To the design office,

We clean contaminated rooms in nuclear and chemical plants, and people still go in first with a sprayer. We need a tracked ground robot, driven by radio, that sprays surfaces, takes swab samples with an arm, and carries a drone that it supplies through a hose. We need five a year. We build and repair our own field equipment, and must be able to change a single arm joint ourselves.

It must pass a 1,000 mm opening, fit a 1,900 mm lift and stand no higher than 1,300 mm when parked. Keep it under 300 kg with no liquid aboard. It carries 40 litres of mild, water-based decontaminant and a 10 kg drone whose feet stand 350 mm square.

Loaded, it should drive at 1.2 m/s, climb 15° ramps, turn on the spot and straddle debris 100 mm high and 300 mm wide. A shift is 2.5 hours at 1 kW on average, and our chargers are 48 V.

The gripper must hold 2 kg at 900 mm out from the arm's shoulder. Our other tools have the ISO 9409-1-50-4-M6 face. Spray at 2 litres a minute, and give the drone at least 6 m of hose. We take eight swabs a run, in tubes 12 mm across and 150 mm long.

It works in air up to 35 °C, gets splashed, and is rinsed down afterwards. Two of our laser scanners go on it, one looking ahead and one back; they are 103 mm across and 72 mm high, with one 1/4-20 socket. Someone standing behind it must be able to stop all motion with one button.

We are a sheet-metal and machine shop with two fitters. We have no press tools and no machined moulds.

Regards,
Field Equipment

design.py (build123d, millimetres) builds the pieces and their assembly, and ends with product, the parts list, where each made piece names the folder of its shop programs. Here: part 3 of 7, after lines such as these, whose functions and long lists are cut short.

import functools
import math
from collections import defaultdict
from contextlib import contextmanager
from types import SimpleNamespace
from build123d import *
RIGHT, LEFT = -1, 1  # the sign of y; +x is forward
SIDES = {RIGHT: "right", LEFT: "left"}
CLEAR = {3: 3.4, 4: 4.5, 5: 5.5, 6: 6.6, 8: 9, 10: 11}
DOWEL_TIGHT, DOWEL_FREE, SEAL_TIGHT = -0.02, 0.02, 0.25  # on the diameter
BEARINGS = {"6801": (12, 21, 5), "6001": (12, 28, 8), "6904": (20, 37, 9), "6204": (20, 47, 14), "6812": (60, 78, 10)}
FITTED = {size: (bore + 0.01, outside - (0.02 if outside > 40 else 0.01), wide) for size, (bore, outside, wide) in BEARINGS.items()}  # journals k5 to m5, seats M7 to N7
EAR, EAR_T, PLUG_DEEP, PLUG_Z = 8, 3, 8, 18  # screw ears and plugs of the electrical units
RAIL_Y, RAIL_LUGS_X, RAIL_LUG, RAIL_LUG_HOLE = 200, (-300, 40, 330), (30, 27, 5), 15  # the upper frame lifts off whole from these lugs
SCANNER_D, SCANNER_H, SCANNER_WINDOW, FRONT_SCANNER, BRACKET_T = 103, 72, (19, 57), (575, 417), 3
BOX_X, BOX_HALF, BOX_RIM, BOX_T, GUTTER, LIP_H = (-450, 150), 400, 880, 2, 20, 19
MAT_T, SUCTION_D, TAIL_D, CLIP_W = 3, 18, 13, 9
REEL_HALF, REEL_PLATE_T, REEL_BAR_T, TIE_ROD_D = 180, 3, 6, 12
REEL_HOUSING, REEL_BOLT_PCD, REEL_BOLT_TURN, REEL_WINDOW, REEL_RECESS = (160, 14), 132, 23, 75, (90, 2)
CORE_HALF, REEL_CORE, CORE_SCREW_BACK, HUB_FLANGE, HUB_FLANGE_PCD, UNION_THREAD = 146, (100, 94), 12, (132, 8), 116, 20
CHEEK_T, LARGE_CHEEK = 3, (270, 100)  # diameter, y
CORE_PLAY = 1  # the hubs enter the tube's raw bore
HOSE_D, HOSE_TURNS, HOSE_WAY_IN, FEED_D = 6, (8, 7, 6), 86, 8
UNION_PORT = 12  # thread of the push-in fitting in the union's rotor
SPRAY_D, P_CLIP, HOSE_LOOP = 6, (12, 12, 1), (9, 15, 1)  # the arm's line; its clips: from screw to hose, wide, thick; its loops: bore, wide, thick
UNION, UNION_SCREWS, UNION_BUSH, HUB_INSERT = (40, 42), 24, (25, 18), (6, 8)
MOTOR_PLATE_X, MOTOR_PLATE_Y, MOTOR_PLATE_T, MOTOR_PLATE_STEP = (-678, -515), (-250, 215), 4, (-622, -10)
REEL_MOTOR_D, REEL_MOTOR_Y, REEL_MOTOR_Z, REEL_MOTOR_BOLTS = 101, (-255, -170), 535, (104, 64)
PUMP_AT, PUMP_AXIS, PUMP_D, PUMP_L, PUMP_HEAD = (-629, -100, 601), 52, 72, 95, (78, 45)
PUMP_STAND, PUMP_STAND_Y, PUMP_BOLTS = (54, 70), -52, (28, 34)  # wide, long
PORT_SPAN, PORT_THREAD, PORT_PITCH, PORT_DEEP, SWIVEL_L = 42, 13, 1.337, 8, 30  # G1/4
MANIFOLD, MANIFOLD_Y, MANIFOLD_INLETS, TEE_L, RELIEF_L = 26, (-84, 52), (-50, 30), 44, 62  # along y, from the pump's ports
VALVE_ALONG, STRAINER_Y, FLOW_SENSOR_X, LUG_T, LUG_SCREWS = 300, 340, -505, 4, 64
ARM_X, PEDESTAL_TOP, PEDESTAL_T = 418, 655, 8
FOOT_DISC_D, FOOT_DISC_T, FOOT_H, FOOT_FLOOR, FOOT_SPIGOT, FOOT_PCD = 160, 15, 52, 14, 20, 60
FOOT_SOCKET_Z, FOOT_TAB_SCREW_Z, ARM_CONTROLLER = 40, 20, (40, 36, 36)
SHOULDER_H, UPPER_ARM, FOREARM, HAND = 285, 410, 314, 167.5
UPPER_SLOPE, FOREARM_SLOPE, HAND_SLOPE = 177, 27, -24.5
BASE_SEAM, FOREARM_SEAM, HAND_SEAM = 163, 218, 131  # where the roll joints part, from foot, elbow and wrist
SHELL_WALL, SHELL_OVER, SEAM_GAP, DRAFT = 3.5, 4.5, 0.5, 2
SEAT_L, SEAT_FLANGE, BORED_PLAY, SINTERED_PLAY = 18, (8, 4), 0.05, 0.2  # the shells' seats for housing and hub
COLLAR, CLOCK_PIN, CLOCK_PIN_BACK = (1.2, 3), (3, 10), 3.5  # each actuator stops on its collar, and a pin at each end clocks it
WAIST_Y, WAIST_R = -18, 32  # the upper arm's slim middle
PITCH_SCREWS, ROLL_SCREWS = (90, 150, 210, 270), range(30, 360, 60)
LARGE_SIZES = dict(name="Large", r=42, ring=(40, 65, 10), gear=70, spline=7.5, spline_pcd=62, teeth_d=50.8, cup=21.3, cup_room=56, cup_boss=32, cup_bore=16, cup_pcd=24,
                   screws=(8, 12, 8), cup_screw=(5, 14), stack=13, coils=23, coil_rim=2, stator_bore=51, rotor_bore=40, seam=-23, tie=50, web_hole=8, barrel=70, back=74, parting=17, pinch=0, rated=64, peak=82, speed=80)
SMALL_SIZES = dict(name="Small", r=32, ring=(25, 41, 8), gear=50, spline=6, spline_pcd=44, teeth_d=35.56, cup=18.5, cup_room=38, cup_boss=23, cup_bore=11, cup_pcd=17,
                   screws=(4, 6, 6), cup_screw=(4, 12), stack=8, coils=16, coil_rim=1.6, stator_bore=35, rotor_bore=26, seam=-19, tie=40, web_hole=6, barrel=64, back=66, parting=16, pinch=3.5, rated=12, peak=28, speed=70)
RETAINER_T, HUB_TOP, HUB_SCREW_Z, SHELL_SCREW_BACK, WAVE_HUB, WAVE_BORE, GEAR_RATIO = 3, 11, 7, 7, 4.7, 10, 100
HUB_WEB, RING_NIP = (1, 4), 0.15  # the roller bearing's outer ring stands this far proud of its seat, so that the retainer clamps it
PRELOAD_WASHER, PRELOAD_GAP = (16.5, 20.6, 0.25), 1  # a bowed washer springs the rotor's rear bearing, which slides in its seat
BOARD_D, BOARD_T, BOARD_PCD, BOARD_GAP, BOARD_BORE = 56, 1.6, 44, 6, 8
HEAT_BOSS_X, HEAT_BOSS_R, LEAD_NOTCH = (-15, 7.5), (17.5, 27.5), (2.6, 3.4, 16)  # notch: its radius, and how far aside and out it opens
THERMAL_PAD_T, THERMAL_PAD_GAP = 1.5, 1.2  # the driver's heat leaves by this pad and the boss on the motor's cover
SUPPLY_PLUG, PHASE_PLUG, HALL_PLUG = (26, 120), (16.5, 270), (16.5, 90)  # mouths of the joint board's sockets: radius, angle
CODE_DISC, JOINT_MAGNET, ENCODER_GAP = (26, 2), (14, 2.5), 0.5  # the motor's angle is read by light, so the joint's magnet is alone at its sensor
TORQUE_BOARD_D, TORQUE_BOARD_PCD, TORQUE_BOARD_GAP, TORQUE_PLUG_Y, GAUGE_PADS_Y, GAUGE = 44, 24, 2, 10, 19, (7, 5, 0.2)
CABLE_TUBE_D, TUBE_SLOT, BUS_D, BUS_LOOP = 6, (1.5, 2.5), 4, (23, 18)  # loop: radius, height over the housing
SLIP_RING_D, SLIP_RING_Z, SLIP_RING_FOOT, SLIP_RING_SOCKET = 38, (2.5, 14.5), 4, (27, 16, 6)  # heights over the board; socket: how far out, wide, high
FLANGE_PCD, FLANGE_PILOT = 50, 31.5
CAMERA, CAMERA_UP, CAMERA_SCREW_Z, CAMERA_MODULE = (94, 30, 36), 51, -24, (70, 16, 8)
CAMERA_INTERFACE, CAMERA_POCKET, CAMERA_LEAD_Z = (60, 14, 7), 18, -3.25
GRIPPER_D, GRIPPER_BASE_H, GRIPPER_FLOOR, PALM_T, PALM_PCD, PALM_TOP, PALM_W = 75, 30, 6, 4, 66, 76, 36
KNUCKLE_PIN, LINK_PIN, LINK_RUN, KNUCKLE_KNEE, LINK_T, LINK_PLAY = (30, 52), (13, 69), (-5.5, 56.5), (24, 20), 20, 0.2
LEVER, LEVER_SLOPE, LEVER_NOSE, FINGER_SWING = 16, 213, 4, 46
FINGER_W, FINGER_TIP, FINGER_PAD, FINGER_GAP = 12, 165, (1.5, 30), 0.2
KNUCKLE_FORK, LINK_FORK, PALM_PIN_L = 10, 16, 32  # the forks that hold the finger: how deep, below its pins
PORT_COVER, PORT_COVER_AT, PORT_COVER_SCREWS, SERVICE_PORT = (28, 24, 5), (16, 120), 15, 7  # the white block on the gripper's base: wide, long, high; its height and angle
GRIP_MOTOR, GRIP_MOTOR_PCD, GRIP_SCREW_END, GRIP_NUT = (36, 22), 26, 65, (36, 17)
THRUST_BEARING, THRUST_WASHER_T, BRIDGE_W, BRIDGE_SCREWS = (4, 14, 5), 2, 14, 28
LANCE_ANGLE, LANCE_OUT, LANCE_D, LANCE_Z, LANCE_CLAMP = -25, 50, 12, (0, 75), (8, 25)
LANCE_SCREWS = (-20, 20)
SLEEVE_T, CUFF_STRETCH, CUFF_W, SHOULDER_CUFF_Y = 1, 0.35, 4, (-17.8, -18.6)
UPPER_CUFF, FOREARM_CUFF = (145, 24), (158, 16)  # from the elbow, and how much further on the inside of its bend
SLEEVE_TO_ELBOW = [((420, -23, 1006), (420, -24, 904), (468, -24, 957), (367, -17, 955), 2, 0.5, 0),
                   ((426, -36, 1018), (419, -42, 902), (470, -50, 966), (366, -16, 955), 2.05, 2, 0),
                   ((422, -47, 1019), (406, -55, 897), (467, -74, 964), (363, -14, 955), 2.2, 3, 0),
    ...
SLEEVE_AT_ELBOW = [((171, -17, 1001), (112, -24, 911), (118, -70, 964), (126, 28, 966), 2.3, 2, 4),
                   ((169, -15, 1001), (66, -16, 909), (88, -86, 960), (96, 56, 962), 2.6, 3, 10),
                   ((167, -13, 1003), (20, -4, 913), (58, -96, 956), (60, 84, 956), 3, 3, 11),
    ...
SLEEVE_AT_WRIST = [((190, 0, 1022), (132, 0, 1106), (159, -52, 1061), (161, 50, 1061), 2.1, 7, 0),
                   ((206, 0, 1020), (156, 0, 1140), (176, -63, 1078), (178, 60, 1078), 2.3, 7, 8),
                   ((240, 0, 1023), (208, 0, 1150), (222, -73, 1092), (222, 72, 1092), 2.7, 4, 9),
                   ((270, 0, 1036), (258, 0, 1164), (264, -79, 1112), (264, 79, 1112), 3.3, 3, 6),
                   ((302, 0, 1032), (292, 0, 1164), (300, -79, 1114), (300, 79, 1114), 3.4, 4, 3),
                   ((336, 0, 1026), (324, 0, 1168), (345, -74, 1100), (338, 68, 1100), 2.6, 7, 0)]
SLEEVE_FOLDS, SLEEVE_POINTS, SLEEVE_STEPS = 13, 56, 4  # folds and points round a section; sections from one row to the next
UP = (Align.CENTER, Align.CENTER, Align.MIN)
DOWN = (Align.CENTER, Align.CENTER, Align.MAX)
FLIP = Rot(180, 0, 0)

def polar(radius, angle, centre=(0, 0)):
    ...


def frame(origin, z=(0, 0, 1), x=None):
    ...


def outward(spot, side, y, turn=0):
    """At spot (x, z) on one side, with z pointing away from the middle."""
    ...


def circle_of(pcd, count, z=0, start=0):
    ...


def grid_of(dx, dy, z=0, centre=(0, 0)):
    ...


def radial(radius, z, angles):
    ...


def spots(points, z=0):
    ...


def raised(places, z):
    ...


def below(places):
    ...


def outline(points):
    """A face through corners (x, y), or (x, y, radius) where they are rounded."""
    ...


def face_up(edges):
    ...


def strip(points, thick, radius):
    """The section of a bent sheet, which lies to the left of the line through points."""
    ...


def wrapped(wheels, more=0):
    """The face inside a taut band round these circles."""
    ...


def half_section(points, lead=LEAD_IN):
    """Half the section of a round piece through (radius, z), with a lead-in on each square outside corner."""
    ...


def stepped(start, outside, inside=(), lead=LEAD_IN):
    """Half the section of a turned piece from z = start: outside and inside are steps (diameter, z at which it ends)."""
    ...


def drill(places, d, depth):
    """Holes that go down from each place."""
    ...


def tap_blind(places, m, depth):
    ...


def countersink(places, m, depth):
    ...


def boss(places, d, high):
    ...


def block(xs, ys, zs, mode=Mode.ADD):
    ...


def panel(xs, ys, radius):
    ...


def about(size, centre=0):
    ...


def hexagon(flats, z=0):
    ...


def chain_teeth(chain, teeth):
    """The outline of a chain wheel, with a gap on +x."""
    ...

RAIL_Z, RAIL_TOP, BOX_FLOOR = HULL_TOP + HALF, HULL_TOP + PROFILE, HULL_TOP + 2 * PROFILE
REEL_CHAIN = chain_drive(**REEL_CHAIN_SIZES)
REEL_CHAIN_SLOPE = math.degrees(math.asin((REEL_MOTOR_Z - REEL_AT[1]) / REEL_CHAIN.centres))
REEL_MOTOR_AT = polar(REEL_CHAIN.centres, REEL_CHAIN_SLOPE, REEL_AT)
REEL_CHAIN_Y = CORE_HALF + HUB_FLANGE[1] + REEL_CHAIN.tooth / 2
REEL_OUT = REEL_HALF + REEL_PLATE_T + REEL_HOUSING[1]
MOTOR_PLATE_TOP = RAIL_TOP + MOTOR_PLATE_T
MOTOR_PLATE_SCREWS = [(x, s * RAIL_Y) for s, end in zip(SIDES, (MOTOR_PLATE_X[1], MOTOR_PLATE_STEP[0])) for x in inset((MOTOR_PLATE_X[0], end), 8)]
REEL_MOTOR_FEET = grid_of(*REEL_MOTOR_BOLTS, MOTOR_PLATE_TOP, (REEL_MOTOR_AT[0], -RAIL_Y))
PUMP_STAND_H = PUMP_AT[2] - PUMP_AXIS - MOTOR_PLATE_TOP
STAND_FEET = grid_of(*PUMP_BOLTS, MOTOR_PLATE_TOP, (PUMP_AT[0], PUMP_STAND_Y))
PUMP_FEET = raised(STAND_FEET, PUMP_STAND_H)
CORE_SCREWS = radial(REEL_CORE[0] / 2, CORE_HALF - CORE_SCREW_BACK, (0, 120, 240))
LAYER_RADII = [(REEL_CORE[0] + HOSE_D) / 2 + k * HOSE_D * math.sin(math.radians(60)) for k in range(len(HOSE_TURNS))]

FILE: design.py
def make_reel_housing():
    """The bearing is shut in between its shoulder and the reel plate."""
    _, seat, wide = FITTED["6812"]
    with BuildPart() as housing:
        revolve(stepped(0, [REEL_HOUSING], [(seat - 0.06, wide), (REEL_WINDOW, REEL_HOUSING[1] - REEL_RECESS[1]), (REEL_RECESS[0], REEL_HOUSING[1])]), Axis.Z)
        drill(circle_of(REEL_BOLT_PCD, 4, REEL_HOUSING[1]), CLEAR[6], REEL_HOUSING[1])
    return housing.part


def make_reel_hub():
    journal, start = BEARINGS["6812"][0], CORE_HALF - 2 * CORE_SCREW_BACK
    with BuildPart() as hub:
        revolve(stepped(start, [(REEL_CORE[1] - CORE_PLAY, CORE_HALF), (HUB_FLANGE[0], CORE_HALF + HUB_FLANGE[1]), (journal + 5, REEL_HALF + REEL_PLATE_T), (journal - 0.3, REEL_OUT)],
                        [(UNION_THREAD, REEL_OUT - UNION_BUSH[1]), (UNION_BUSH[0] + 0.1, REEL_OUT)]), Axis.Z)
        with BuildSketch(Plane.XY.offset(start)):
            Circle(journal / 2 - 5)
            Circle(UNION_BUSH[0] / 2 + 3.5, mode=Mode.SUBTRACT)
            with PolarLocations(0, 4, angular_range=180):
                Rectangle(journal, 3, mode=Mode.SUBTRACT)
        extrude(amount=REEL_OUT, mode=Mode.SUBTRACT)
        drill(circle_of(HUB_FLANGE_PCD, 4, CORE_HALF + HUB_FLANGE[1], 45), CLEAR[5], HUB_FLANGE[1])
        drill(CORE_SCREWS, HUB_INSERT[0], 14)
    return hub.part


def make_hub_insert():
    with BuildPart() as insert:
        revolve(stepped(-HUB_INSERT[1], [(HUB_INSERT[0], 0)], [(5, 0)], 0), Axis.Z)
    return insert.part


def make_reel_core():
    with BuildPart() as core:
        Cylinder(REEL_CORE[0] / 2, 2 * CORE_HALF)
        Hole(REEL_CORE[1] / 2)
        drill(CORE_SCREWS + [FLIP * p for p in CORE_SCREWS], CLEAR[5], 5)
        drill(radial(REEL_CORE[0] / 2, HOSE_WAY_IN, [180]), 14, 6)  # the hose's way in
    return core.part


def make_cheek(d):
    with BuildPart() as cheek:
        Cylinder(d / 2, CHEEK_T, align=UP)
        Hole(REEL_CORE[0] / 2 + 0.15)
    return cheek.part


def make_hose_coil():
    layers = [[(r, LARGE_CHEEK[1] - (n + 0.5 + k % 2 / 2) * HOSE_D) for n in range(turns)] for k, (r, turns) in enumerate(zip(LAYER_RADII, HOSE_TURNS))]
    with BuildPart() as coil:
        with BuildSketch(Plane.XZ):
            add(outline([(REEL_CORE[0] / 2, LARGE_CHEEK[1]), (REEL_CORE[0] / 2, layers[0][-1][1]), *(layer[-1] for layer in layers), (LAYER_RADII[-1], LARGE_CHEEK[1])]))
            with Locations(*layers[-1], *(layer[-1] for layer in layers[:-1])):
                Circle(HOSE_D / 2 - 0.1)
        revolve(axis=Axis.Z)
    return coil.part


def make_reel_chain_wheel():
    with BuildPart() as wheel:
        extrude(Rot(0, 0, REEL_CHAIN.big_turn + REEL_CHAIN_SLOPE) * chain_teeth(REEL_CHAIN, REEL_CHAIN.big), REEL_CHAIN.tooth)
        Hole(BEARINGS["6812"][0] / 2 + 2.75)
        drill(circle_of(HUB_FLANGE_PCD, 4, REEL_CHAIN.tooth, 45), CLEAR[5], REEL_CHAIN.tooth)
    return wheel.part


def make_motor_plate():
    (x0, x1), (y0, y1), (x, y) = MOTOR_PLATE_X, MOTOR_PLATE_Y, MOTOR_PLATE_STEP
    beside = PUMP_AT[0] + PUMP_STAND[0] / 2 + 5
    with BuildPart() as plate:
        extrude(Pos(0, 0, RAIL_TOP) * outline([(x0, y0, 5), (x1, y0, 5), (x1, -REEL_CHAIN_Y, 5), (beside, PUMP_AT[1], 10), (beside, y, 5), (x, y, 5), (x, y1, 5), (x0, y1, 5)]), MOTOR_PLATE_T)
        drill(spots(MOTOR_PLATE_SCREWS, MOTOR_PLATE_TOP) + REEL_MOTOR_FEET + STAND_FEET, CLEAR[6], MOTOR_PLATE_T)
    return plate.part


REEL_MOTOR_FRAME = outward(REEL_MOTOR_AT, RIGHT, 0)


def make_reel_motor():
    with BuildPart() as motor:
        boss([REEL_MOTOR_FRAME * Pos(0, 0, -REEL_MOTOR_Y[1])], REEL_MOTOR_D, REEL_MOTOR_Y[1] - REEL_MOTOR_Y[0] - 16)
        extrude(Pos(REEL_MOTOR_AT[0], -RAIL_Y, MOTOR_PLATE_TOP) * panel(*(about(size + 18) for size in REEL_MOTOR_BOLTS), 4), LUG_T)
        block(about(56, REEL_MOTOR_AT[0]), about(60, -RAIL_Y), (MOTOR_PLATE_TOP, MOTOR_PLATE_TOP + 18))
        drill(raised(REEL_MOTOR_FEET, LUG_T), CLEAR[6], LUG_T)
        drill([REEL_MOTOR_FRAME * Pos(0, 0, -REEL_MOTOR_Y[1]) * FLIP], 10.1, 55)
    return motor.part

def make_reel_motor_end():
    r, face = REEL_MOTOR_D / 2, REEL_MOTOR_FRAME * Pos(0, 0, -REEL_MOTOR_Y[0] - 16)
    with BuildPart() as shield:
        revolve(face * half_section([(0, 0), (r, 0), (r, 12), (r - 4, 12), (r - 5, 9), (16, 10), (15, 16), (0, 16)], 1), Axis(face))
        with Locations(face), PolarLocations(29, 14):
            Box(30, 2.5, 13, align=UP)
    return shield.part


def make_reel_motor_shaft():
    with BuildPart() as shaft:
        boss([REEL_MOTOR_FRAME * Pos(0, 0, REEL_CHAIN_Y - 8)], 10, 72)
        extrude(REEL_MOTOR_FRAME * Pos(0, 0, REEL_CHAIN_Y) * Rot(0, 0, REEL_CHAIN.small_turn + REEL_CHAIN_SLOPE) * chain_teeth(REEL_CHAIN, REEL_CHAIN.small), REEL_CHAIN.tooth / 2, both=True)
    return shaft.part


UNION_END, UNION_MOUTH = UNION[1] + 8, Pos(0, 0, -14) * FLIP


def make_union_rotor():
    with BuildPart() as rotor:
        revolve(stepped(-14, [(UNION_THREAD, 0), (16, 32)]), Axis.Z)
        extrude(hexagon(24), 7)
        Hole(FEED_D / 2)
        drill([UNION_MOUTH], UNION_PORT, 11)
    return rotor.part


def make_union_body():
    with BuildPart() as body:
        revolve(stepped(8, [(UNION[0], UNION_END)], lead=2), Axis.Z)
        boss(radial(UNION[0] / 2 - 2, 36, [70]), 14, 22)
        drill([Pos(0, 0, 40)], 16.1, 40)
        drill(radial(UNION[0] / 2 + 20, 36, [70]), FEED_D, 36)
        drill(grid_of(0, UNION_SCREWS, UNION_END), 4, 8)
    return body.part


def make_union_bracket():
    r = REEL_BOLT_PCD / 2
    with BuildPart() as bracket:
        extrude(Plane.XZ * strip([(-10, UNION_END), (r - 24, UNION_END), (r - 24, 0), (r + 9, 0)], BOX_T, BOX_T), UNION_SCREWS / 2 + 6, both=True)
        drill([Pos(r, 0, BOX_T)], CLEAR[6], BOX_T)
        drill(grid_of(0, UNION_SCREWS, UNION_END + BOX_T), CLEAR[4], BOX_T)
    return bracket.part


PUMP_FRAME = frame(PUMP_AT, (0, 1, 0))
PUMP_PORTS = [PUMP_FRAME * frame((PUMP_HEAD[0] / 2, -y, PUMP_L + PUMP_HEAD[1] / 2), (1, 0, 0)) for y in about(PORT_SPAN)]  # inlet, and outlet above it
PUMP_LEAD = PUMP_FRAME * Pos(10, -8) * FLIP
MANIFOLD_AT, TEE_AT = (Pos(port.position) * Pos(SWIVEL_L + MANIFOLD / 2, 0, 0) for port in PUMP_PORTS)
BRANCH = frame((-MANIFOLD / 2, 0, 0), (-1, 0, 0))
MANIFOLD_PORTS = [BRANCH, frame((0, MANIFOLD_Y[0], 0), (0, -1, 0)), *(frame((MANIFOLD / 2, y, 0), (1, 0, 0)) for y in MANIFOLD_INLETS)]
TEE_PORTS = [BRANCH, *(frame((0, s * TEE_L / 2, 0), (0, s, 0)) for s in SIDES)]
PORT_L, FITTING_L = 20, 18


def ports(where, d=16, bore=10):
    boss(raised(where, -3), d, PORT_L + 3)
    drill(raised(where, PORT_L), bore, PORT_L)


def lug():
    """Two ears for M6 screws, along x."""
    extrude(panel(about(LUG_SCREWS + 14), about(22), 5), LUG_T)
    drill(grid_of(LUG_SCREWS, 0, LUG_T), CLEAR[6], LUG_T)


def make_pump():
    """The motor's can, with a rimmed end plate and two tie screws, on a tapped foot; then the square head with its ports."""
    end, face, (square, long) = PUMP_FRAME * FLIP, PUMP_FRAME * Pos(0, 0, PUMP_L), PUMP_HEAD
    with BuildPart() as pump:
        revolve(PUMP_FRAME * stepped(-2, [(PUMP_D, PUMP_L)], [(PUMP_D - 5, 0), (0, PUMP_L)]), Axis(PUMP_FRAME))
        boss([end * p for p in circle_of(PUMP_D - 16, 2, 0, 10)], 7, 2)
        boss([PUMP_LEAD], 12, 3)
        extrude(Pos(PUMP_AT[0], PUMP_STAND_Y, PUMP_AT[2] - PUMP_AXIS) * panel(*(about(size + 16) for size in PUMP_BOLTS), 4), PUMP_AXIS / 2)
        drill(below(PUMP_FEET), 6, 15)
        extrude(face * panel(about(square), about(square), 8), long)
        for corner in grid_of(square - 16, square - 16):
            extrude(face * corner * hexagon(8, -4), long + 8)  # tie bolts
        boss([face], 36, long + 14)  # pressure switch
        drill(PUMP_PORTS, PORT_THREAD, PORT_DEEP + 3)
    return pump.part


def make_pump_stand():
    (near, far), top = about(PUMP_STAND[1], PUMP_STAND_Y), MOTOR_PLATE_TOP + PUMP_STAND_H
    with BuildPart() as stand:
        extrude(Plane.YZ.offset(PUMP_AT[0]) * strip([(far, top), (near, top), (near, MOTOR_PLATE_TOP), (far, MOTOR_PLATE_TOP)], BRACKET_T, BRACKET_T), PUMP_STAND[0] / 2, both=True)
        drill(PUMP_FEET + below(STAND_FEET), CLEAR[6], BRACKET_T)
    return stand.part


def make_swivel():
    """Its nut draws the halves together, so that neither pump nor manifold has to be turned."""
    with BuildPart() as swivel:
        revolve(stepped(-PORT_DEEP, [(PORT_THREAD, SWIVEL_L + PORT_DEEP)]), Axis.Z)
        for flats, z, high in ((17, 0, 6), (22, 9, SWIVEL_L - 18), (17, SWIVEL_L - 6, 6)):
            extrude(hexagon(flats, z), high)
        Hole(4.5)
    return swivel.part


def make_port_block(ys, mouths):
    """The suction manifold and the outlet's tee: a square bar, bored along y."""
    with BuildPart() as bar:
        extrude(Plane.XZ.offset(-ys[1]) * panel(about(MANIFOLD), about(MANIFOLD), 3), ys[1] - ys[0])
        drill(mouths[1:2], 11, ys[1] - ys[0] - 6)
        drill(mouths, 9, MANIFOLD / 2)
        drill(mouths, PORT_THREAD, PORT_DEEP + 2.5)
    return bar.part


def make_relief_valve():
    """In line; its ribbed sleeve sets the pressure, and a nut locks it."""
    with BuildPart() as valve:
        revolve(stepped(-PORT_DEEP, [(PORT_THREAD, 0), (19, 26), (23, RELIEF_L - 16), (SPRAY_D + 6, RELIEF_L)]), Axis.Z)
        for z, high in ((0, 12), (19, 5)):
            extrude(hexagon(22, z), high)
        with Locations((0, 0, 28)), PolarLocations(11.5, 12):
            Box(2, 2, RELIEF_L - 46, align=UP)
        Hole(2)
        drill([Pos(0, 0, RELIEF_L)], SPRAY_D, 13)
    return valve.part


STRAINER_PORTS, SENSOR_PORTS = radial(18, 16, (90, 270)), [Pos(0, 0, 34), *radial(20, 22, [90])]
VALVE_PORTS = [frame((0, -15, 16), (0, -1, 0)), frame((12, 15, 16), (0, 1, 0)), frame((-12, 15, 16), (0, 1, 0))]


def make_strainer():
    with BuildPart() as strainer:
        lug()
        revolve(stepped(0, [(38, 30), (32, 50)], lead=3), Axis.Z)
        ports(STRAINER_PORTS[:1], TAIL_D, 9)
        ports(STRAINER_PORTS[1:], 18, 12)
    return strainer.part


def make_flow_sensor():
    with BuildPart() as sensor:
        lug()
        revolve(stepped(0, [(42, 34)], lead=2), Axis.Z)
        ports(SENSOR_PORTS)
    return sensor.part


def make_valve_block():
    with BuildPart() as valves:
        lug()
        extrude(panel(about(50), about(30), 2), 28)
        for x in (-13, 13):
            extrude(panel(about(22, x), about(28), 3), 62)  # coils
        ports(VALVE_PORTS[:2], 14, FEED_D)
        ports(VALVE_PORTS[2:], 14, SPRAY_D)
    return valves.part


# ---------------------------------------------------------------- joint actuators


def actuator(**sizes):
    """The heights of an actuator's stack, from the output down; z = 0 is the top of its bearing retainer."""
    a = SimpleNamespace(**sizes)
    a.shell = a.r + SHELL_OVER
    a.ring_low = -RETAINER_T - a.ring[2]
    a.cup_top = a.ring_low - 2
    a.cup_floor = round(0.084 * a.teeth_d, 1)
    a.spline_top = a.cup_top - a.cup
    a.spline_low = a.spline_top - a.spline
    a.split = a.spline_low + 2.5
    a.wave_low = a.spline_low - WAVE_HUB
    a.web_low = a.wave_low - 6.5
    a.stack_top = a.web_low - 1 - (a.coils - a.stack) / 2
    a.cover_top = a.web_low - a.coils - 3
    a.cover_low = a.cover_top - 3.5
    a.board = a.cover_low - BOARD_GAP
    a.tube_end = a.board - BOARD_T - SLIP_RING_Z[0] - TUBE_SLOT[1]
    a.collar, a.room, a.coil_bore = a.ring[0] + 6, 2 * a.r - 15, a.stator_bore + 2.6
    a.web_pcd = (a.collar + a.room) / 2
    a.pin_r = (a.r + a.room / 2) / 2
    a.retainer_screws, a.ties = circle_of(2 * a.r - 10, a.screws[0]), circle_of(2 * a.r - 7, 3, 0, 60)
    a.cup_screws, a.spline_screws, a.board_screws = circle_of(a.cup_pcd, a.screws[2], 0, 180 / a.screws[2]), circle_of(a.spline_pcd, a.screws[1], 0, 30 - 180 / a.screws[1]), circle_of(BOARD_PCD, 3, 0, 60)
    a.wave_screws = radial(WAVE_BORE / 2 + 4, a.spline_low - WAVE_HUB / 2, [0, 90])
    return a


LARGE, SMALL = actuator(**LARGE_SIZES), actuator(**SMALL_SIZES)
TORQUE_BOARD_SCREWS, TORQUE_BOARD_Z = circle_of(TORQUE_BOARD_PCD, 2), HUB_WEB[1] + TORQUE_BOARD_GAP


def make_gear_housing(a):
    top, stop = -RETAINER_T - RING_NIP, a.seam - SEAM_GAP
    with BuildPart() as housing:
        revolve(stepped(a.split, [(2 * a.r, stop), (2 * (a.r + COLLAR[0]), stop + COLLAR[1]), (2 * a.r, top)], [(a.gear + 0.02, a.spline_top), (a.cup_room, a.ring_low), (a.ring[1], top)], 0.3), Axis.Z)
        tap_blind(raised(a.retainer_screws, top), 3, 6.5)
        tap_blind(below(raised(a.ties, a.split)), 3, round(a.tie + a.cover_low - a.split + 1))
        tap_blind(below(raised(a.spline_screws, a.spline_top)), 3, 7.5)
        tap_blind(radial(a.r, a.seam - SHELL_SCREW_BACK, ROLL_SCREWS), 4, 7.5)
        drill(radial(a.r, a.seam - CLOCK_PIN_BACK, [180]), CLOCK_PIN[0] + DOWEL_TIGHT, 7)
    return housing.part


def make_bearing_retainer(a):
    with BuildPart() as ring:
        revolve(stepped(-RETAINER_T, [(2 * a.r, 0)], [(a.ring[1] - 4, 0)]), Axis.Z)
        countersink(a.retainer_screws, 3, RETAINER_T)
    return ring.part


def make_output_hub(a):
    """Its pierced web is the spring of the joint's torque sensor."""
    m, length = a.cup_screw
    with BuildPart() as hub:
        revolve(stepped(a.ring_low + 0.1, [(a.ring[0], -RETAINER_T), (a.collar, HUB_WEB[0]), (2 * a.r, HUB_TOP)], [(CABLE_TUBE_D + 0.1, HUB_WEB[1]), (a.room, HUB_TOP)]), Axis.Z)
        drill(circle_of(a.web_pcd, 6, HUB_WEB[1]), a.web_hole, HUB_WEB[1] - HUB_WEB[0])
        drill(radial(a.r, HUB_SCREW_Z, ROLL_SCREWS), 4, 8)
        drill([Pos(-a.pin_r, 0, HUB_TOP)], CLOCK_PIN[0] + DOWEL_TIGHT, HUB_TOP)
        tap_blind(below(raised(a.cup_screws, a.ring_low + 0.1)), m, round(length - a.cup_floor - 0.8, 1))
        tap_blind(raised(TORQUE_BOARD_SCREWS, HUB_WEB[1]), 3, 5.2)
    return hub.part


def make_strain_gauge():
    with BuildPart() as foil:
        Box(*GAUGE, align=UP)
    return foil.part


def make_torque_board():
    with BuildPart() as board:
        Cylinder(TORQUE_BOARD_D / 2, BOARD_T, align=UP)
        Hole(BOARD_BORE / 2)
        drill(raised(TORQUE_BOARD_SCREWS, BOARD_T), 3.2, BOARD_T)
    return board.part


def make_clamp_washer(a):
    with BuildPart() as washer:
        revolve(stepped(a.cup_top - 2, [(a.cup_bore - 0.03, a.cup_top), (a.collar, a.ring_low)], [(CABLE_TUBE_D + 0.1, a.ring_low)], 0.3), Axis.Z)
        drill(raised(a.cup_screws, a.ring_low), CLEAR[a.cup_screw[0]], 2)
    return washer.part


def make_motor_housing(a):
    seat = FITTED["6801"][1]
    with BuildPart() as housing:
        revolve(stepped(a.cover_top, [(2 * a.r, a.split)], [(a.gear + 0.05, a.stack_top), (a.gear - 2, a.web_low), (seat, a.web_low + 5), (seat - 2.5, a.web_low + 6), (a.gear + 0.02, a.split)]), Axis.Z)
        drill(raised(a.ties, a.split), CLEAR[3], a.split - a.cover_top)
        drill(below(a.wave_screws), 3.2, a.r)  # lets the key reach the wave generator's screws
    return housing.part


def heat_patch(z=0):
    """Where the joint board lies on the motor's cover: behind its driver, with a notch for the phase leads."""
    (near, far), (radius, aside, out) = HEAT_BOSS_R, LEAD_NOTCH
    with BuildSketch(mode=Mode.PRIVATE) as patch:
        Circle(far)
        add(panel(HEAT_BOSS_X, (-2 * far, -near), 0.5), mode=Mode.INTERSECT)
        add(wrapped([(0, -BOARD_PCD / 2, radius), (aside, -out, radius), (-aside, -out, radius)]), mode=Mode.SUBTRACT)
    return Pos(0, 0, z) * patch.face()


def make_thermal_pad():
    with BuildPart() as pad:
        extrude(heat_patch(), THERMAL_PAD_T, dir=(0, 0, -1))
    return pad.part


def make_motor_cover(a):
    _, seat, wide = BEARINGS["6801"]
    top = a.cover_low + 1 + PRELOAD_GAP + wide
    with BuildPart() as cover:
        revolve(stepped(a.cover_low, [(2 * a.r, a.cover_top), (a.gear, a.cover_top + 1), (seat + 5, top)], [(PRELOAD_WASHER[0], a.cover_low + 1), (seat + 0.02, top)], 0.3), Axis.Z)
        extrude(heat_patch(a.cover_low), BOARD_GAP - THERMAL_PAD_GAP, dir=(0, 0, -1))
        drill(raised(a.ties, a.cover_top), CLEAR[3], 4)
        drill(raised(a.board_screws, a.cover_top + 1), 3, 5)
        drill([Pos(*polar(BOARD_PCD / 2, angle), a.cover_top + 1) for _, angle in (PHASE_PLUG, HALL_PLUG)], 4.5, 5)  # for the motor's leads, whose plug housings go on afterwards
    return cover.part


def make_preload_washer():
    """Bowed 0.2 higher than its gap."""
    bore, outside, thick = PRELOAD_WASHER
    r, rise = outside / 2 + 0.1, PRELOAD_GAP + 0.2 - thick
    bows = [[(-r, z), (0, z + rise), (r, z)] for z in (-0.1, thick - 0.1)]
    with BuildPart() as washer:
        extrude(Plane.XZ * face_up([Edge.make_three_point_arc(*bow) for bow in bows] + [Edge.make_line(bows[0][k], bows[1][k]) for k in (0, 2)]), r, both=True)
        Cylinder(outside / 2, outside, mode=Mode.INTERSECT)
        Hole(bore / 2)
    return washer.part


def make_rotor_shaft(a):
    journal, low = FITTED["6801"][0], a.stack_top - a.stack - 2
    with BuildPart() as shaft:
        revolve(stepped(a.cover_low - ENCODER_GAP - CODE_DISC[1], [(journal, a.cover_low + PRELOAD_GAP + 6), (14.5, low), (a.rotor_bore - 0.04, a.stack_top + 2), (a.rotor_bore + 3, a.stack_top + 3.5), (14.5, a.web_low),
                                             (journal, a.wave_low), (WAVE_BORE - 0.02, a.spline_top)], [(CABLE_TUBE_D + 0.8, a.spline_top)], 0.3), Axis.Z)
    return shaft.part


def make_cable_tube(a):
    """Turns with the output: it shields the cable, brings the joint's angle down to the board, and drives the slip ring by its slot."""
    with BuildPart() as tube:
        revolve(stepped(a.tube_end, [(CABLE_TUBE_D, HUB_WEB[1])], [(CABLE_TUBE_D - 1, HUB_WEB[1])], 0), Axis.Z)
        block(about(2 * CABLE_TUBE_D), about(TUBE_SLOT[0]), about(2 * TUBE_SLOT[1], a.tube_end), Mode.SUBTRACT)
    return tube.part


def make_roller_ring(a, outer):
    """A ring of the crossed roller bearing; the rollers are one ridge on the inner ring."""
    (bore, outside, wide), low, top = a.ring, a.ring_low, -RETAINER_T
    race, mid, back = (bore + outside) / 4 + (0.05 if outer else 0), (low + top) / 2, (outside if outer else bore) / 2
    with BuildPart() as ring:
        revolve(half_section([(back, low), (race, low), (race, mid - wide / 4), (race + wide / 4, mid), (race, mid + wide / 4), (race, top), (back, top)], 0.4), Axis.Z)
    return ring.part


def make_circular_spline(a):
    with BuildPart() as ring:
        revolve(stepped(a.spline_low, [(a.gear, a.spline_top)], [(a.teeth_d + 0.1, a.spline_top)]), Axis.Z)
        drill(raised(a.spline_screws, a.spline_top), 3.5, a.spline)
    return ring.part


def make_flexspline(a):
    r, top, hub = a.teeth_d / 2 - 0.15, a.cup_top, a.cup_boss / 2
    with BuildPart() as cup:
        revolve(half_section([(a.cup_bore / 2, top), (hub, top), (hub, top - 0.3), (r - 2, top - 0.3), (r, top - 2.3), (r, a.spline_low), (r - 0.7, a.spline_low), (r - 0.7, top - 2.6),
                              (r - 2.3, top - 1), (hub, top - 1), (hub, top - a.cup_floor), (a.cup_bore / 2, top - a.cup_floor)], 0.3), Axis.Z)
        drill(raised(a.cup_screws, top), CLEAR[a.cup_screw[0]], a.cup_floor)
    return cup.part


def make_wave_generator(a):
    r, hub, race, face = a.teeth_d / 2 - 0.95, WAVE_BORE / 2 + 4, 0.4 * a.teeth_d, a.spline_low + 0.3
    with BuildPart() as plug:
        revolve(half_section([(WAVE_BORE / 2, a.wave_low), (hub, a.wave_low), (hub, face), (race - 1, face), (race, face + 2), (race + 1, face), (r, face), (r, a.spline_top), (WAVE_BORE / 2, a.spline_top)], 0.3), Axis.Z)
        drill(a.wave_screws, 3, 5)
    return plug.part


def make_stator_stack(a):
    with BuildPart() as stack:
        revolve(stepped(a.stack_top - a.stack, [(a.gear, a.stack_top)], [(a.stator_bore, a.stack_top)], 0.3), Axis.Z)
    return stack.part


def make_stator_windings(a):
    tall = (a.coils - a.stack) / 2
    with BuildPart() as windings:
        for z in (a.stack_top, a.stack_top - a.stack - tall):
            revolve(stepped(z, [(a.gear - 2 * a.coil_rim, z + tall)], [(a.coil_bore, z + tall)], 1.2), Axis.Z)
    return windings.part


def make_motor_rotor(a):
    with BuildPart() as rotor:
        revolve(stepped(a.stack_top - a.stack - 2, [(a.stator_bore - 1.2, a.stack_top + 2)], [(a.rotor_bore, a.stack_top + 2)], 0.3), Axis.Z)
    return rotor.part


def make_joint_board():
    with BuildPart() as board:
        Cylinder(BOARD_D / 2, BOARD_T, align=UP)
        Hole(BOARD_BORE / 2)
        drill(raised(LARGE.board_screws, BOARD_T), 3.2, BOARD_T)
    return board.part


def make_slip_ring_rotor(low, top):
    """Two tangs in its socket enter the cable tube's slot."""
    floor = low + TUBE_SLOT[1]
    with BuildPart() as rotor:
        revolve(stepped(low, [(10, low + 1.1), (SLIP_RING_D - 4, top - 1.1)], [(CABLE_TUBE_D + 0.05, floor), (0, top - 1.1)], 0.3), Axis.Z)
        for s in SIDES:
            block((s * (BUS_D / 2 + 0.2), s * 4), about(TUBE_SLOT[0] - 0.05), (low + 0.5, floor))
    return rotor.part


def make_slip_ring_case(low, top):
    """Stands on three feet under the board's screws; its socket takes the joint bus by a straight or an angled plug."""
    out, wide, high = SLIP_RING_SOCKET
    with BuildPart() as case:
        revolve(stepped(low, [(SLIP_RING_D, top)], [(10.1, low + 1), (SLIP_RING_D - 3.9, top - 1), (0, top)], 0), Axis.Z)
        block((SLIP_RING_D / 2 - 1.8, out), about(wide), (low, low + high))
        boss(LARGE.board_screws, 7, SLIP_RING_FOOT)
        drill(raised(LARGE.board_screws, SLIP_RING_FOOT), 3.2, SLIP_RING_FOOT)
    return case.part


# ---------------------------------------------------------------- arm shells: x runs along the link, y is the pitch axis


def ease(f):
    f = min(max(f, 0), 1)
    return f * f * (3 - 2 * f)


def knuckle(a, parting, end, length, crossing, tube_y, tube_r, wall=0.0):
    """A joint's barrel from y = parting to end, and the neck that sweeps from it into a round tube; with wall, the room inside.
    Between the two x of crossing the neck passes over the parting."""
    side, r, sections = math.copysign(1, end), a.shell - wall, []
    mouth, crown = parting + side * (-1 if wall else SEAM_GAP), end - side * wall
    rim = (r, crown - side * r * math.tan(math.radians(DRAFT)), 0.4 * a.shell - wall)
    barrel = Solid.revolve(outline([(0, mouth), (r, mouth), rim, (0, crown)]), 360, Axis.Y).rotate(Axis.Y, 180)

    def reach(x):
        """How far the skin stands out toward the mouth, toward the end, and upward."""
        on, over, off = (ease((x - start) / (stop - start)) for start, stop in ((0, length), crossing, (0.8 * a.r, length)))
        return (-(side * parting + 2) * (1 - over) + (tube_r - 0.3 - side * tube_y) * over, (side * end - 2) * (1 - off) + (tube_r - 0.3 + side * tube_y) * off,
                (a.shell - 2) * (1 - on) + (tube_r - 0.3) * on - a.pinch * 4 * over * (1 - over))  # the wrist's two necks are slimmer where they fold together

    for x in ((length + 1) * k / 15 for k in range(16)):
        ball = [polar(wall, angle) for angle in range(0, 181, 10)]  # rolled under the skin, it keeps the wall even where the neck slopes
        near, far, high = (min(reach(x + along)[n] - under for along, under in ball) for n in range(3))
        ring = [(x, side * (far - near + (far + near) * math.cos(t * math.tau / 24)) / 2, high * math.sin(t * math.tau / 24)) for t in range(24)]
        sections.append(Wire([Edge.make_spline(ring, periodic=True, parameters=list(range(25)))]))
    return [barrel, Solid.make_loft(sections)]


def along_x(x, y=0, way=1):
    return frame((x, y, 0), (way, 0, 0))


def pitch_seam(y, toward):
    return frame((0, y, 0), (0, toward, 0))


def tube(start, end, y, radius):
    return Solid.make_cylinder(radius, end - start, Plane(along_x(start, y)))


def housing_mouth(a, seam, angles, play):
    """The seat that holds an actuator's housing behind the seam: its ring's section, and its bores (radius, z at which each ends)."""
    ring = [(a.r - 1, -SEAM_GAP), (a.shell - 1, -SEAM_GAP), (a.shell - 1, -SEAT_L - 2), (a.r - 1, -SEAT_L)]
    return SimpleNamespace(a=a, hub=False, place=seam, ring=ring, bores=[(a.r + play / 2, -SEAT_L - 1)], screws=radial(a.shell, -SHELL_SCREW_BACK, angles))


def hub_mouth(a, seam, angles, play):
    """The seat and the flange that hold its output hub; the housing's collar and nose turn free in front of them."""
    (wide, thick), start, stop = SEAT_FLANGE, a.seam - 0.5, a.seam - HUB_TOP
    ring = [(a.r - wide, -SEAM_GAP), (a.shell - 1, -SEAM_GAP), (a.shell - 1, stop - thick / 2), (a.shell - 3, stop - thick - 0.4), (a.r - wide, stop - thick)]
    bores = [(a.r + COLLAR[0] + 0.5, -COLLAR[1] - SEAM_GAP), (a.shell - SHELL_WALL, start), (a.r + play / 2, stop)]
    return SimpleNamespace(a=a, hub=True, place=seam * FLIP, ring=ring, bores=bores, screws=radial(a.shell, a.seam - HUB_SCREW_Z, angles))


def roll_link(a, length, play):
    """Shoulder and first wrist link: a roll joint's hub at x = length, the next joint's housing in the barrel."""
    neck = length - HUB_TOP + a.seam - 3
    return SimpleNamespace(solids=lambda wall: [*knuckle(a, -a.parting, a.back, neck, (a.shell + 2, neck), 0, a.shell, wall), tube(neck, length - SEAM_GAP + wall, 0, a.shell - wall)],
                           mouths=[hub_mouth(a, along_x(length, way=-1), ROLL_SCREWS, play), housing_mouth(a, pitch_seam(-a.parting, -1), PITCH_SCREWS, play)])


def pitch_link(a, side, neck, crossing, length, play):
    """Forearm and second wrist link: a pitch joint's hub in the barrel, a small roll joint's housing at x = length."""
    return SimpleNamespace(solids=lambda wall: [*knuckle(a, side * a.parting, side * a.barrel, neck, crossing, 0, SMALL.shell, wall), tube(neck, length - SEAM_GAP + wall, 0, SMALL.shell - wall)],
                           mouths=[housing_mouth(SMALL, along_x(length) * Rot(0, 0, 90 - 90 * side), ROLL_SCREWS, play), hub_mouth(a, pitch_seam(side * a.parting, side), PITCH_SCREWS, play)])


def upper_link(a, root_neck, elbow_neck):
    """The shoulder's hub at one end and the elbow's housing at the other; both seats are bored in one set-up."""
    elbow = Pos(UPPER_ARM, 0, 0) * TURNED_BACK

    def solids(wall):
        return [*knuckle(a, -a.parting, -a.barrel, root_neck, (60, root_neck), WAIST_Y, WAIST_R, wall), tube(root_neck, UPPER_ARM - elbow_neck, WAIST_Y, WAIST_R - wall),
                *(elbow * solid for solid in knuckle(a, a.parting, -a.back, elbow_neck, (0, elbow_neck), WAIST_Y, WAIST_R, wall))]
    return SimpleNamespace(solids=solids, mouths=[housing_mouth(a, elbow * pitch_seam(a.parting, 1), PITCH_SCREWS, BORED_PLAY), hub_mouth(a, pitch_seam(-a.parting, -1), PITCH_SCREWS, BORED_PLAY)])


TURNED_BACK = Rot(0, 180, 0)
SHOULDER_LINK, UPPER_LINK, FOREARM_LINK = roll_link(LARGE, SHOULDER_H - BASE_SEAM, BORED_PLAY), upper_link(LARGE, 125, 112), pitch_link(LARGE, LEFT, 140, (85, 140), FOREARM_SEAM, BORED_PLAY)
WRIST_LINK, HAND_LINK = roll_link(SMALL, FOREARM - FOREARM_SEAM, SINTERED_PLAY), pitch_link(SMALL, RIGHT, 82, (42, 66), HAND_SEAM, SINTERED_PLAY)


def pin_notch(place, radius):
    """Takes a clocking pin; it lies on -x and opens toward +z."""
    wide = CLOCK_PIN[0] + 0.1
    with Locations(place * Pos(-radius, 0, 0)):
        Box(2 * SHELL_OVER + 1, wide, CLOCK_PIN_BACK + 2, align=DOWN, mode=Mode.SUBTRACT)


def make_shell(link):
    with BuildPart() as shell:
        add(link.solids(0))
        add(link.solids(SHELL_WALL), mode=Mode.SUBTRACT)
        for mouth in link.mouths:
            line, top = [(0, -SEAM_GAP)], -SEAM_GAP
            for radius, end in mouth.bores:
                line += [(radius + 0.3, top), (radius, top - 0.3), (radius, end)]
                top = end
            revolve(mouth.place * half_section(mouth.ring, 0), Axis(mouth.place))
            revolve(mouth.place * half_section(line + [(0, top)], 0), Axis(mouth.place), mode=Mode.SUBTRACT)
            countersink([mouth.place * p for p in mouth.screws], 4, 6)
            if mouth.hub:
                drill([mouth.place * Pos(-mouth.a.pin_r, 0, top)], CLOCK_PIN[0] + 0.1, SEAT_FLANGE[1] + 0.5)
            else:
                pin_notch(mouth.place, mouth.a.shell)
    return shell.part


COLUMN_ENDS = [Pos(0, 0, BASE_SEAM - FOOT_H), Rot(0, 0, -90) * FLIP]


def make_arm_column():
    length = BASE_SEAM - FOOT_H
    with BuildPart() as column:
        revolve(stepped(0, [(2 * LARGE.shell, length - SEAM_GAP)], [(2 * LARGE.r + BORED_PLAY, length - SEAM_GAP)], 0.3), Axis.Z)
        countersink(radial(LARGE.shell, length - SHELL_SCREW_BACK, ROLL_SCREWS), 4, 6)
        for end in COLUMN_ENDS:
            pin_notch(end, LARGE.shell)
    return column.part


def make_foot_disc():
    with BuildPart() as disc:
        revolve(stepped(0, [(FOOT_DISC_D, FOOT_DISC_T)], [(24, FOOT_DISC_T)], 2), Axis.Z)
        drill(circle_of(FOOT_PCD, 4, FOOT_DISC_T, 45), CLEAR[6], FOOT_DISC_T)
    return disc.part


def make_arm_foot():
    with BuildPart() as foot:
        revolve(stepped(0, [(2 * LARGE.shell, FOOT_H), (2 * LARGE.r - 0.1, FOOT_H + FOOT_SPIGOT)], [(24, FOOT_FLOOR), (2 * LARGE.r - 7, FOOT_H + FOOT_SPIGOT)]), Axis.Z)
        drill(circle_of(FOOT_PCD, 4, FOOT_FLOOR, 45), 6, FOOT_FLOOR)
        drill(grid_of(ARM_CONTROLLER[0] + 2 * EAR, 0, FOOT_FLOOR), 4, FOOT_FLOOR)
        drill(radial(LARGE.shell, FOOT_SOCKET_Z, [180]), 10, 10)
        drill(radial(LARGE.shell, FOOT_TAB_SCREW_Z, [180]), 4, 10)
        drill(radial(LARGE.shell, FOOT_H + CLOCK_PIN_BACK, [180]), CLOCK_PIN[0] + DOWEL_TIGHT, 10)
    return foot.part


TAB_FACE = LARGE.shell + 7


def make_socket_panel():
    with BuildPart() as tab:
        extrude(Pos(0, 0, 2) * panel((-TAB_FACE, -30), about(52), 8), 98)
        Hole(LARGE.shell)
        block((-41, 0), about(60), (0, 100), Mode.SUBTRACT)
        drill(radial(TAB_FACE, FOOT_SOCKET_Z, [180]), 10.5, 10)
        countersink(radial(TAB_FACE, FOOT_TAB_SCREW_Z, [180]), 4, 10)
    return tab.part


def make_arm_socket():
    with BuildPart() as plug:
        revolve(stepped(-16, [(10, 0), (18, 4), (14, 10), (17, 26), (13, 42)]), Axis.Z)
    return plug.part


# ---------------------------------------------------------------- tool: z runs along it from the flange, y is up

TOOL_SEAM, FLANGE_DOWEL = HAND_SEAM - HAND, Pos(0, -FLANGE_PCD / 2)
TOOL_SCREW_Z = TOOL_SEAM - SMALL.seam + HUB_SCREW_Z


def make_tool_link():
    a, bores = SMALL, hub_mouth(SMALL, Pos(), ROLL_SCREWS, BORED_PLAY).bores
    with BuildPart() as link:
        revolve(stepped(TOOL_SEAM + SEAM_GAP, [(2 * a.shell, 0)], [*((2 * radius, TOOL_SEAM - end) for radius, end in bores), (FLANGE_PILOT, 0)], 0.3), Axis.Z)
        countersink(radial(a.shell, TOOL_SCREW_Z, ROLL_SCREWS), 4, 6)
        drill(circle_of(FLANGE_PCD, 4, 0, 45), 6, 7)
        drill([FLANGE_DOWEL], 6 + DOWEL_FREE, 7)
        drill([Pos(a.pin_r, 0)], CLOCK_PIN[0] + 0.1, 7)
        drill(radial(a.shell, CAMERA_SCREW_Z, [90]), 3, 6)
        drill(radial(a.shell, CAMERA_LEAD_Z, [90]), 3.4, a.shell - 14)  # for the camera's lead
    return link.part


def make_camera_pod():
    wide, high, deep = CAMERA
    with BuildPart() as pod:
        with BuildSketch():
            with Locations((0, CAMERA_UP)):
                SlotOverall(wide, high)
        extrude(amount=-deep)
        fillet(pod.faces().sort_by(Axis.Z)[0].edges(), 12)
        fillet(pod.faces().sort_by(Axis.Z)[-1].edges(), 5)
        extrude(Plane.XZ.offset(-31) * panel(about(40), (-deep + 5, -0.5), 6), -18)
        Hole(SMALL.shell)
        extrude(panel(about(CAMERA_MODULE[0] + 0.4), about(CAMERA_MODULE[1] + 0.4, CAMERA_UP), 4), -CAMERA_MODULE[2], mode=Mode.SUBTRACT)
        drill(radial(CAMERA_UP + high, CAMERA_SCREW_Z, [90]), CLEAR[3], 2 * high)
        drill(below(radial(SMALL.shell + 21.5, CAMERA_SCREW_Z, [90])), 6.5, high)
        extrude(panel(about(CAMERA_INTERFACE[0] + 0.4), about(CAMERA_INTERFACE[1] + 0.4, CAMERA_UP), 3), -CAMERA_POCKET, mode=Mode.SUBTRACT)
        block(about(4), (SMALL.r, CAMERA_UP), (CAMERA_INTERFACE[2] - CAMERA_POCKET - 2, CAMERA_LEAD_Z + 1.5), Mode.SUBTRACT)  # for the lead
        drill(radial(SMALL.shell + 0.5, TOOL_SCREW_Z, [90]), 10, 2)  # clears a screw's head
    return pod.part


def make_camera_module():
    with BuildPart() as module:
        extrude(panel(about(CAMERA_MODULE[0]), about(CAMERA_MODULE[1], CAMERA_UP), 4), -CAMERA_MODULE[2])
        drill([Pos(x, CAMERA_UP) for x in (-26, -8, 10, 26)], 8, 1)
    return module.part


def make_camera_interface():
    with BuildPart() as unit:
        extrude(Pos(0, 0, -CAMERA_POCKET) * panel(about(CAMERA_INTERFACE[0]), about(CAMERA_INTERFACE[1], CAMERA_UP), 3), CAMERA_INTERFACE[2])
    return unit.part


BRIDGE_Z = GRIP_SCREW_END + THRUST_BEARING[2]
PALM_SCREWS = [Pos(*polar(PALM_PCD / 2, a)) for a in (75, 105, 255, 285)]
LANCE_FRAME = Rot(0, 0, LANCE_ANGLE)
LANCE_MID = sum(LANCE_CLAMP) / 2
COVER_SEAT = radial(GRIPPER_D / 2, PORT_COVER_AT[0], PORT_COVER_AT[1:])[0]
COVER_SCREWS = [COVER_SEAT * p for p in grid_of(PORT_COVER_SCREWS, 0)]


def make_gripper_base():
    with BuildPart() as base:
        revolve(stepped(-1.5, [(FLANGE_PILOT - 0.05, 0), (GRIPPER_D, GRIPPER_BASE_H)], [(24, GRIPPER_FLOOR), (PALM_PCD - 5.2, GRIPPER_BASE_H)]), Axis.Z)
        drill(circle_of(FLANGE_PCD, 4, GRIPPER_FLOOR, 45), CLEAR[6], GRIPPER_FLOOR)
        drill(raised([FLANGE_DOWEL], GRIPPER_FLOOR), 6 + DOWEL_TIGHT, GRIPPER_FLOOR)
        tap_blind(raised(PALM_SCREWS, GRIPPER_BASE_H), 3, 7.5)
        drill([LANCE_FRAME * p for p in radial(GRIPPER_D / 2, LANCE_MID, LANCE_SCREWS)], 4, 8)
        drill([COVER_SEAT], SERVICE_PORT, 8)  # for the lead by which the motor's driver is set up
        drill(COVER_SCREWS, 3, 8)
    return base.part


def make_port_cover():
    wide, long, high = PORT_COVER
    with BuildPart() as cover:
        extrude(COVER_SEAT * panel(about(long), about(wide), 3), high, both=True)
        fillet(cover.faces().sort_by(Axis(COVER_SEAT))[-1].edges(), 0.8)
        Hole(GRIPPER_D / 2)
        countersink(raised(COVER_SCREWS, high), 3, 2 * high)
    return cover.part

def make_palm():
    top, reach, slot = GRIPPER_BASE_H + PALM_T, KNUCKLE_PIN[0] + 7, LINK_T + LINK_PLAY
    with BuildPart() as palm:
        boss([Pos(0, 0, GRIPPER_BASE_H)], GRIPPER_D, PALM_T)
        with BuildSketch(Plane.XY.offset(top)):
            Rectangle(2 * reach, PALM_W)
            Circle(GRIPPER_D / 2, mode=Mode.INTERSECT)
            Rectangle(GRIPPER_D, slot, mode=Mode.SUBTRACT)
        extrude(amount=PALM_TOP - top)
        for s in SIDES:
            block((s * (LINK_PIN[0] + 8), s * GRIPPER_D), about(PALM_W), (KNUCKLE_PIN[1] + 7, PALM_TOP), Mode.SUBTRACT)
        drill([frame((s * x, PALM_W / 2, z), (0, 1, 0)) for x, z in (KNUCKLE_PIN, LINK_PIN) for s in SIDES], 4 + DOWEL_TIGHT, PALM_W)
        drill(raised(PALM_SCREWS, top), CLEAR[3], PALM_T)
        countersink(grid_of(GRIP_MOTOR_PCD, 0, top), 3, PALM_T)
        drill([Pos(0, 0, top)], 12.1, PALM_T)
        block(about(BRIDGE_W + 0.1), about(PALM_W), (BRIDGE_Z, PALM_TOP), Mode.SUBTRACT)
        tap_blind(grid_of(0, BRIDGE_SCREWS, BRIDGE_Z), 3, 8)
    return palm.part


def make_thrust_bridge():
    """Let into the palm's cheeks, it guides the screw's tip and takes its thrust."""
    with BuildPart() as bridge:
        extrude(Pos(0, 0, BRIDGE_Z) * panel(about(BRIDGE_W), about(PALM_W), 1), PALM_TOP - BRIDGE_Z)
        drill([Pos(0, 0, PALM_TOP)], THRUST_BEARING[0] + 0.1, PALM_TOP - BRIDGE_Z)
        countersink(grid_of(0, BRIDGE_SCREWS, PALM_TOP), 3, PALM_TOP - BRIDGE_Z)
    return bridge.part


def make_knuckle_link():
    """About its pin: the nose lies in the nut, the fork at the far end carries the finger."""
    nose = polar(LEVER, LEVER_SLOPE)
    with BuildPart() as link:
        with BuildSketch(mode=Mode.PRIVATE) as side:
            add(wrapped([(0, 0, 5.5), (*KNUCKLE_KNEE, 5)]))
            add(wrapped([(*KNUCKLE_KNEE, 5), (*LINK_RUN, 5)]))
            add(wrapped([(0, 0, 2.6), (*nose, 2)]))
            with Locations(nose):
                Circle(LEVER_NOSE)
        extrude(Face(side.face().outer_wire().offset_2d(2.6).offset_2d(-2.6)), LINK_T / 2, both=True)
        drill(spots([(0, 0), LINK_RUN], LINK_T / 2), 4.1, LINK_T)
        block(about(80), (LINK_RUN[1] - KNUCKLE_FORK, LINK_RUN[1] + KNUCKLE_FORK), about(FINGER_W + LINK_PLAY), Mode.SUBTRACT)
    return link.part


def make_parallel_link():
    with BuildPart() as link:
        extrude(wrapped([(0, 0, 4.5), (math.hypot(*LINK_RUN), 0, 4.5)]), LINK_T / 2, both=True)
        drill(spots([(0, 0), (math.hypot(*LINK_RUN), 0)], LINK_T / 2), 4.1, LINK_T)
        block(about(2 * LINK_FORK, math.hypot(*LINK_RUN)), about(20), about(FINGER_W + LINK_PLAY), Mode.SUBTRACT)
    return link.part


FINGER_PINS = [(x + LINK_RUN[0], z + LINK_RUN[1]) for x, z in (KNUCKLE_PIN, LINK_PIN)]


def make_finger():
    (outer, inner), face = FINGER_PINS, FINGER_GAP + FINGER_PAD[0]
    with BuildPart() as finger:
        extrude(outline([(face, FINGER_TIP), (face, inner[1] - 2, 4), (outer[0], outer[1] - 8, 5), (outer[0] + 8, outer[1], 5), (face + 7, inner[1] + 14, 8), (face + 6, FINGER_TIP, 3)]), FINGER_W / 2, both=True)
        drill(spots(FINGER_PINS, FINGER_W / 2), 4 + DOWEL_TIGHT, FINGER_W)
    return finger.part


def make_finger_pad():
    with BuildPart() as pad:
        extrude(panel(about(FINGER_PAD[1]), about(FINGER_W - 1), 2), FINGER_PAD[0])
    return pad.part


def make_grip_nut():
    """Lies as the links do: each side has a slot for a knuckle's nose."""
    slot = 2 * LEVER_NOSE + 0.1
    with BuildPart() as nut:
        with BuildSketch():
            RectangleRounded(*GRIP_NUT, 1)
            with GridLocations(GRIP_NUT[0], 0, 2, 1):
                RectangleRounded(19, slot, 2.6, mode=Mode.SUBTRACT)
        extrude(amount=LINK_T / 2, both=True)
        drill([frame((0, GRIP_NUT[1] / 2, 0), (0, 1, 0))], 6, GRIP_NUT[1])
    return nut.part


def make_grip_motor():
    with BuildPart() as motor:
        revolve(stepped(-GRIP_MOTOR[1], [(GRIP_MOTOR[0], 0), (12, PALM_T - 0.5)]), Axis.Z)
        drill([Pos(0, 0, PALM_T)], 6.1, PALM_T + 12)
        drill(grid_of(GRIP_MOTOR_PCD, 0), 3, 6)
    return motor.part


def make_grip_screw():
    with BuildPart() as screw:
        revolve(stepped(-11.9, [(6, GRIP_SCREW_END - GRIPPER_BASE_H), (THRUST_BEARING[0], PALM_TOP - GRIPPER_BASE_H - 1)]), Axis.Z)
    return screw.part


def make_lance_clamp():
    r = GRIPPER_D / 2
    with BuildPart() as clamp:
        with BuildSketch(Plane.XY.offset(LANCE_CLAMP[0])):
            ear = [polar(6, a + math.copysign(90, a), polar(r + 6, a)) for a in LANCE_SCREWS]
            root = [polar(-6, a + math.copysign(90, a), polar(r + 6, a)) for a in LANCE_SCREWS]
            add(outline([polar(r - 3, -28), (*ear[0], 1), (*root[0], 3.2), (LANCE_OUT + 12, root[0][1], 5), (LANCE_OUT + 12, root[1][1], 5), (*root[1], 3.2), (*ear[1], 1), polar(r - 3, 28)]))
            Circle(r, mode=Mode.SUBTRACT)
        extrude(amount=LANCE_CLAMP[1] - LANCE_CLAMP[0])
        drill([Pos(LANCE_OUT, 0, LANCE_CLAMP[1])], LANCE_D + 0.1, LANCE_CLAMP[1])
        drill(radial(r + 6, LANCE_MID, LANCE_SCREWS), CLEAR[4], 8)
        drill(radial(LANCE_OUT + 12, LANCE_MID, [0]), 4, 7)
    return clamp.part


def make_lance():
    with BuildPart() as lance:
        revolve(stepped(LANCE_Z[0], [(LANCE_D, LANCE_Z[1])], [(6, LANCE_Z[0] + 8), (5, LANCE_Z[1] - 8), (6, LANCE_Z[1])]), Axis.Z)
    return lance.part


def make_fan_nozzle():
    with BuildPart() as nozzle:
        revolve(stepped(-6, [(6, 0), (9, 14)]), Axis.Z)
        extrude(hexagon(12), 7)
        revolve(stepped(-6, [(3.5, 11), (1.6, 14)], lead=0), Axis.Z, mode=Mode.SUBTRACT)
        block(about(1.2), about(10), (12.5, 14), Mode.SUBTRACT)
    return nozzle.part


def make_push_fitting(thread, tube, long=PORT_DEEP):
    with BuildPart() as fitting:
        revolve(stepped(-long, [(thread, 0), (tube + 5, FITTING_L)]), Axis.Z)
        extrude(hexagon(max(tube + 6, thread + 4)), 6)
        revolve(stepped(-long, [(tube - 2.5, 5), (tube, FITTING_L)], lead=0), Axis.Z, mode=Mode.SUBTRACT)
    return fitting.part


def make_p_clip():
    """Stands on its screw's seat; the hose runs along y."""
    out, wide, thick = P_CLIP
    eye = frame((out, wide / 2, SPRAY_D / 2 + thick), (0, 1, 0))
    with BuildPart() as clip:
        extrude(outline([(out, -wide / 2), (out, wide / 2), (-wide / 2, wide / 2, 5), (-wide / 2, -wide / 2, 5)]), 2 * thick)
        boss(below([eye]), SPRAY_D + 2 * thick, wide)
        drill([eye], SPRAY_D, wide)
        Hole(CLEAR[6] / 2)
    return clip.part


def make_hose_loop():
    """Its tab is sewn to the sleeve, and the hose slides through it along y."""
    bore, wide, thick = HOSE_LOOP
    eye = frame((0, wide / 2, bore), (0, 1, 0))
    with BuildPart() as loop:
        block(about(2 * thick), about(wide), (0, bore))
        boss(below([eye]), bore + 2 * thick, wide)
        drill([eye], bore, wide)
    return loop.part


# ---------------------------------------------------------------- the arm's pose, and its sleeve

FOOT = Pos(ARM_X, 0, PEDESTAL_TOP + FOOT_DISC_T)
UPPER_FRAME = FOOT * Pos(0, 0, SHOULDER_H) * Rot(0, -UPPER_SLOPE, 0)
FOREARM_FRAME = UPPER_FRAME * Pos(UPPER_ARM, 0, 0) * Rot(0, UPPER_SLOPE - FOREARM_SLOPE, 0)
HAND_FRAME = FOREARM_FRAME * Pos(FOREARM, 0, 0) * Rot(0, FOREARM_SLOPE - HAND_SLOPE, 0)
TOOL_FRAME = HAND_FRAME * along_x(HAND)
ELBOW_FRAME = UPPER_FRAME * Pos(UPPER_ARM, 0, 0) * TURNED_BACK


def cuff(place, radius, slant=0):
    """A section that its elastic draws tight round the z axis of place."""
    r = radius - CUFF_STRETCH + SLEEVE_T
    return (*((place * Pos(spot)).position for spot in ((0, -r, slant), (0, r, -slant), (-r, 0, 0), (r, 0, 0))), 2, 0, 0)


def sleeve_sections():
    """The rows, with sections on a smooth curve between them."""
    rows = [cuff(FOOT * frame((0, y, SHOULDER_H), (0, -1, 0), (-1, 0, 0)), LARGE.shell) for y in SHOULDER_CUFF_Y] + SLEEVE_TO_ELBOW
    rows += [cuff(UPPER_FRAME * along_x(UPPER_ARM - UPPER_CUFF[0] + x, WAIST_Y), WAIST_R, -UPPER_CUFF[1]) for x in (-CUFF_W, 0, CUFF_W)] + SLEEVE_AT_ELBOW
    rows += [cuff(FOREARM_FRAME * along_x(FOREARM_CUFF[0] + x), SMALL.shell, FOREARM_CUFF[1]) for x in (-CUFF_W, 0, CUFF_W)] + SLEEVE_AT_WRIST
    rows = [(*map(Vector, row[:4]), *row[4:]) for row in rows]
    between = [[(p + q) * ((1 - f) ** 2 / 2) + q * (2 * f * (1 - f)) + (q + r) * (f * f / 2) for p, q, r in zip(*three)]
               for three in zip(rows, rows[1:], rows[2:]) for f in (k / SLEEVE_STEPS for k in range(1, SLEEVE_STEPS + 1))]
    return rows[:1] + between + rows[-1:]


def outward_normals(skin):
    ahead, behind = skin[1:] + skin[-1:], skin[:1] + skin[:-1]
    return [[(rim[(n + 1) % len(rim)] - rim[n - 1]).cross(b[n] - a[n]).normalized() for n in range(len(rim))] for rim, a, b in zip(skin, ahead, behind)]
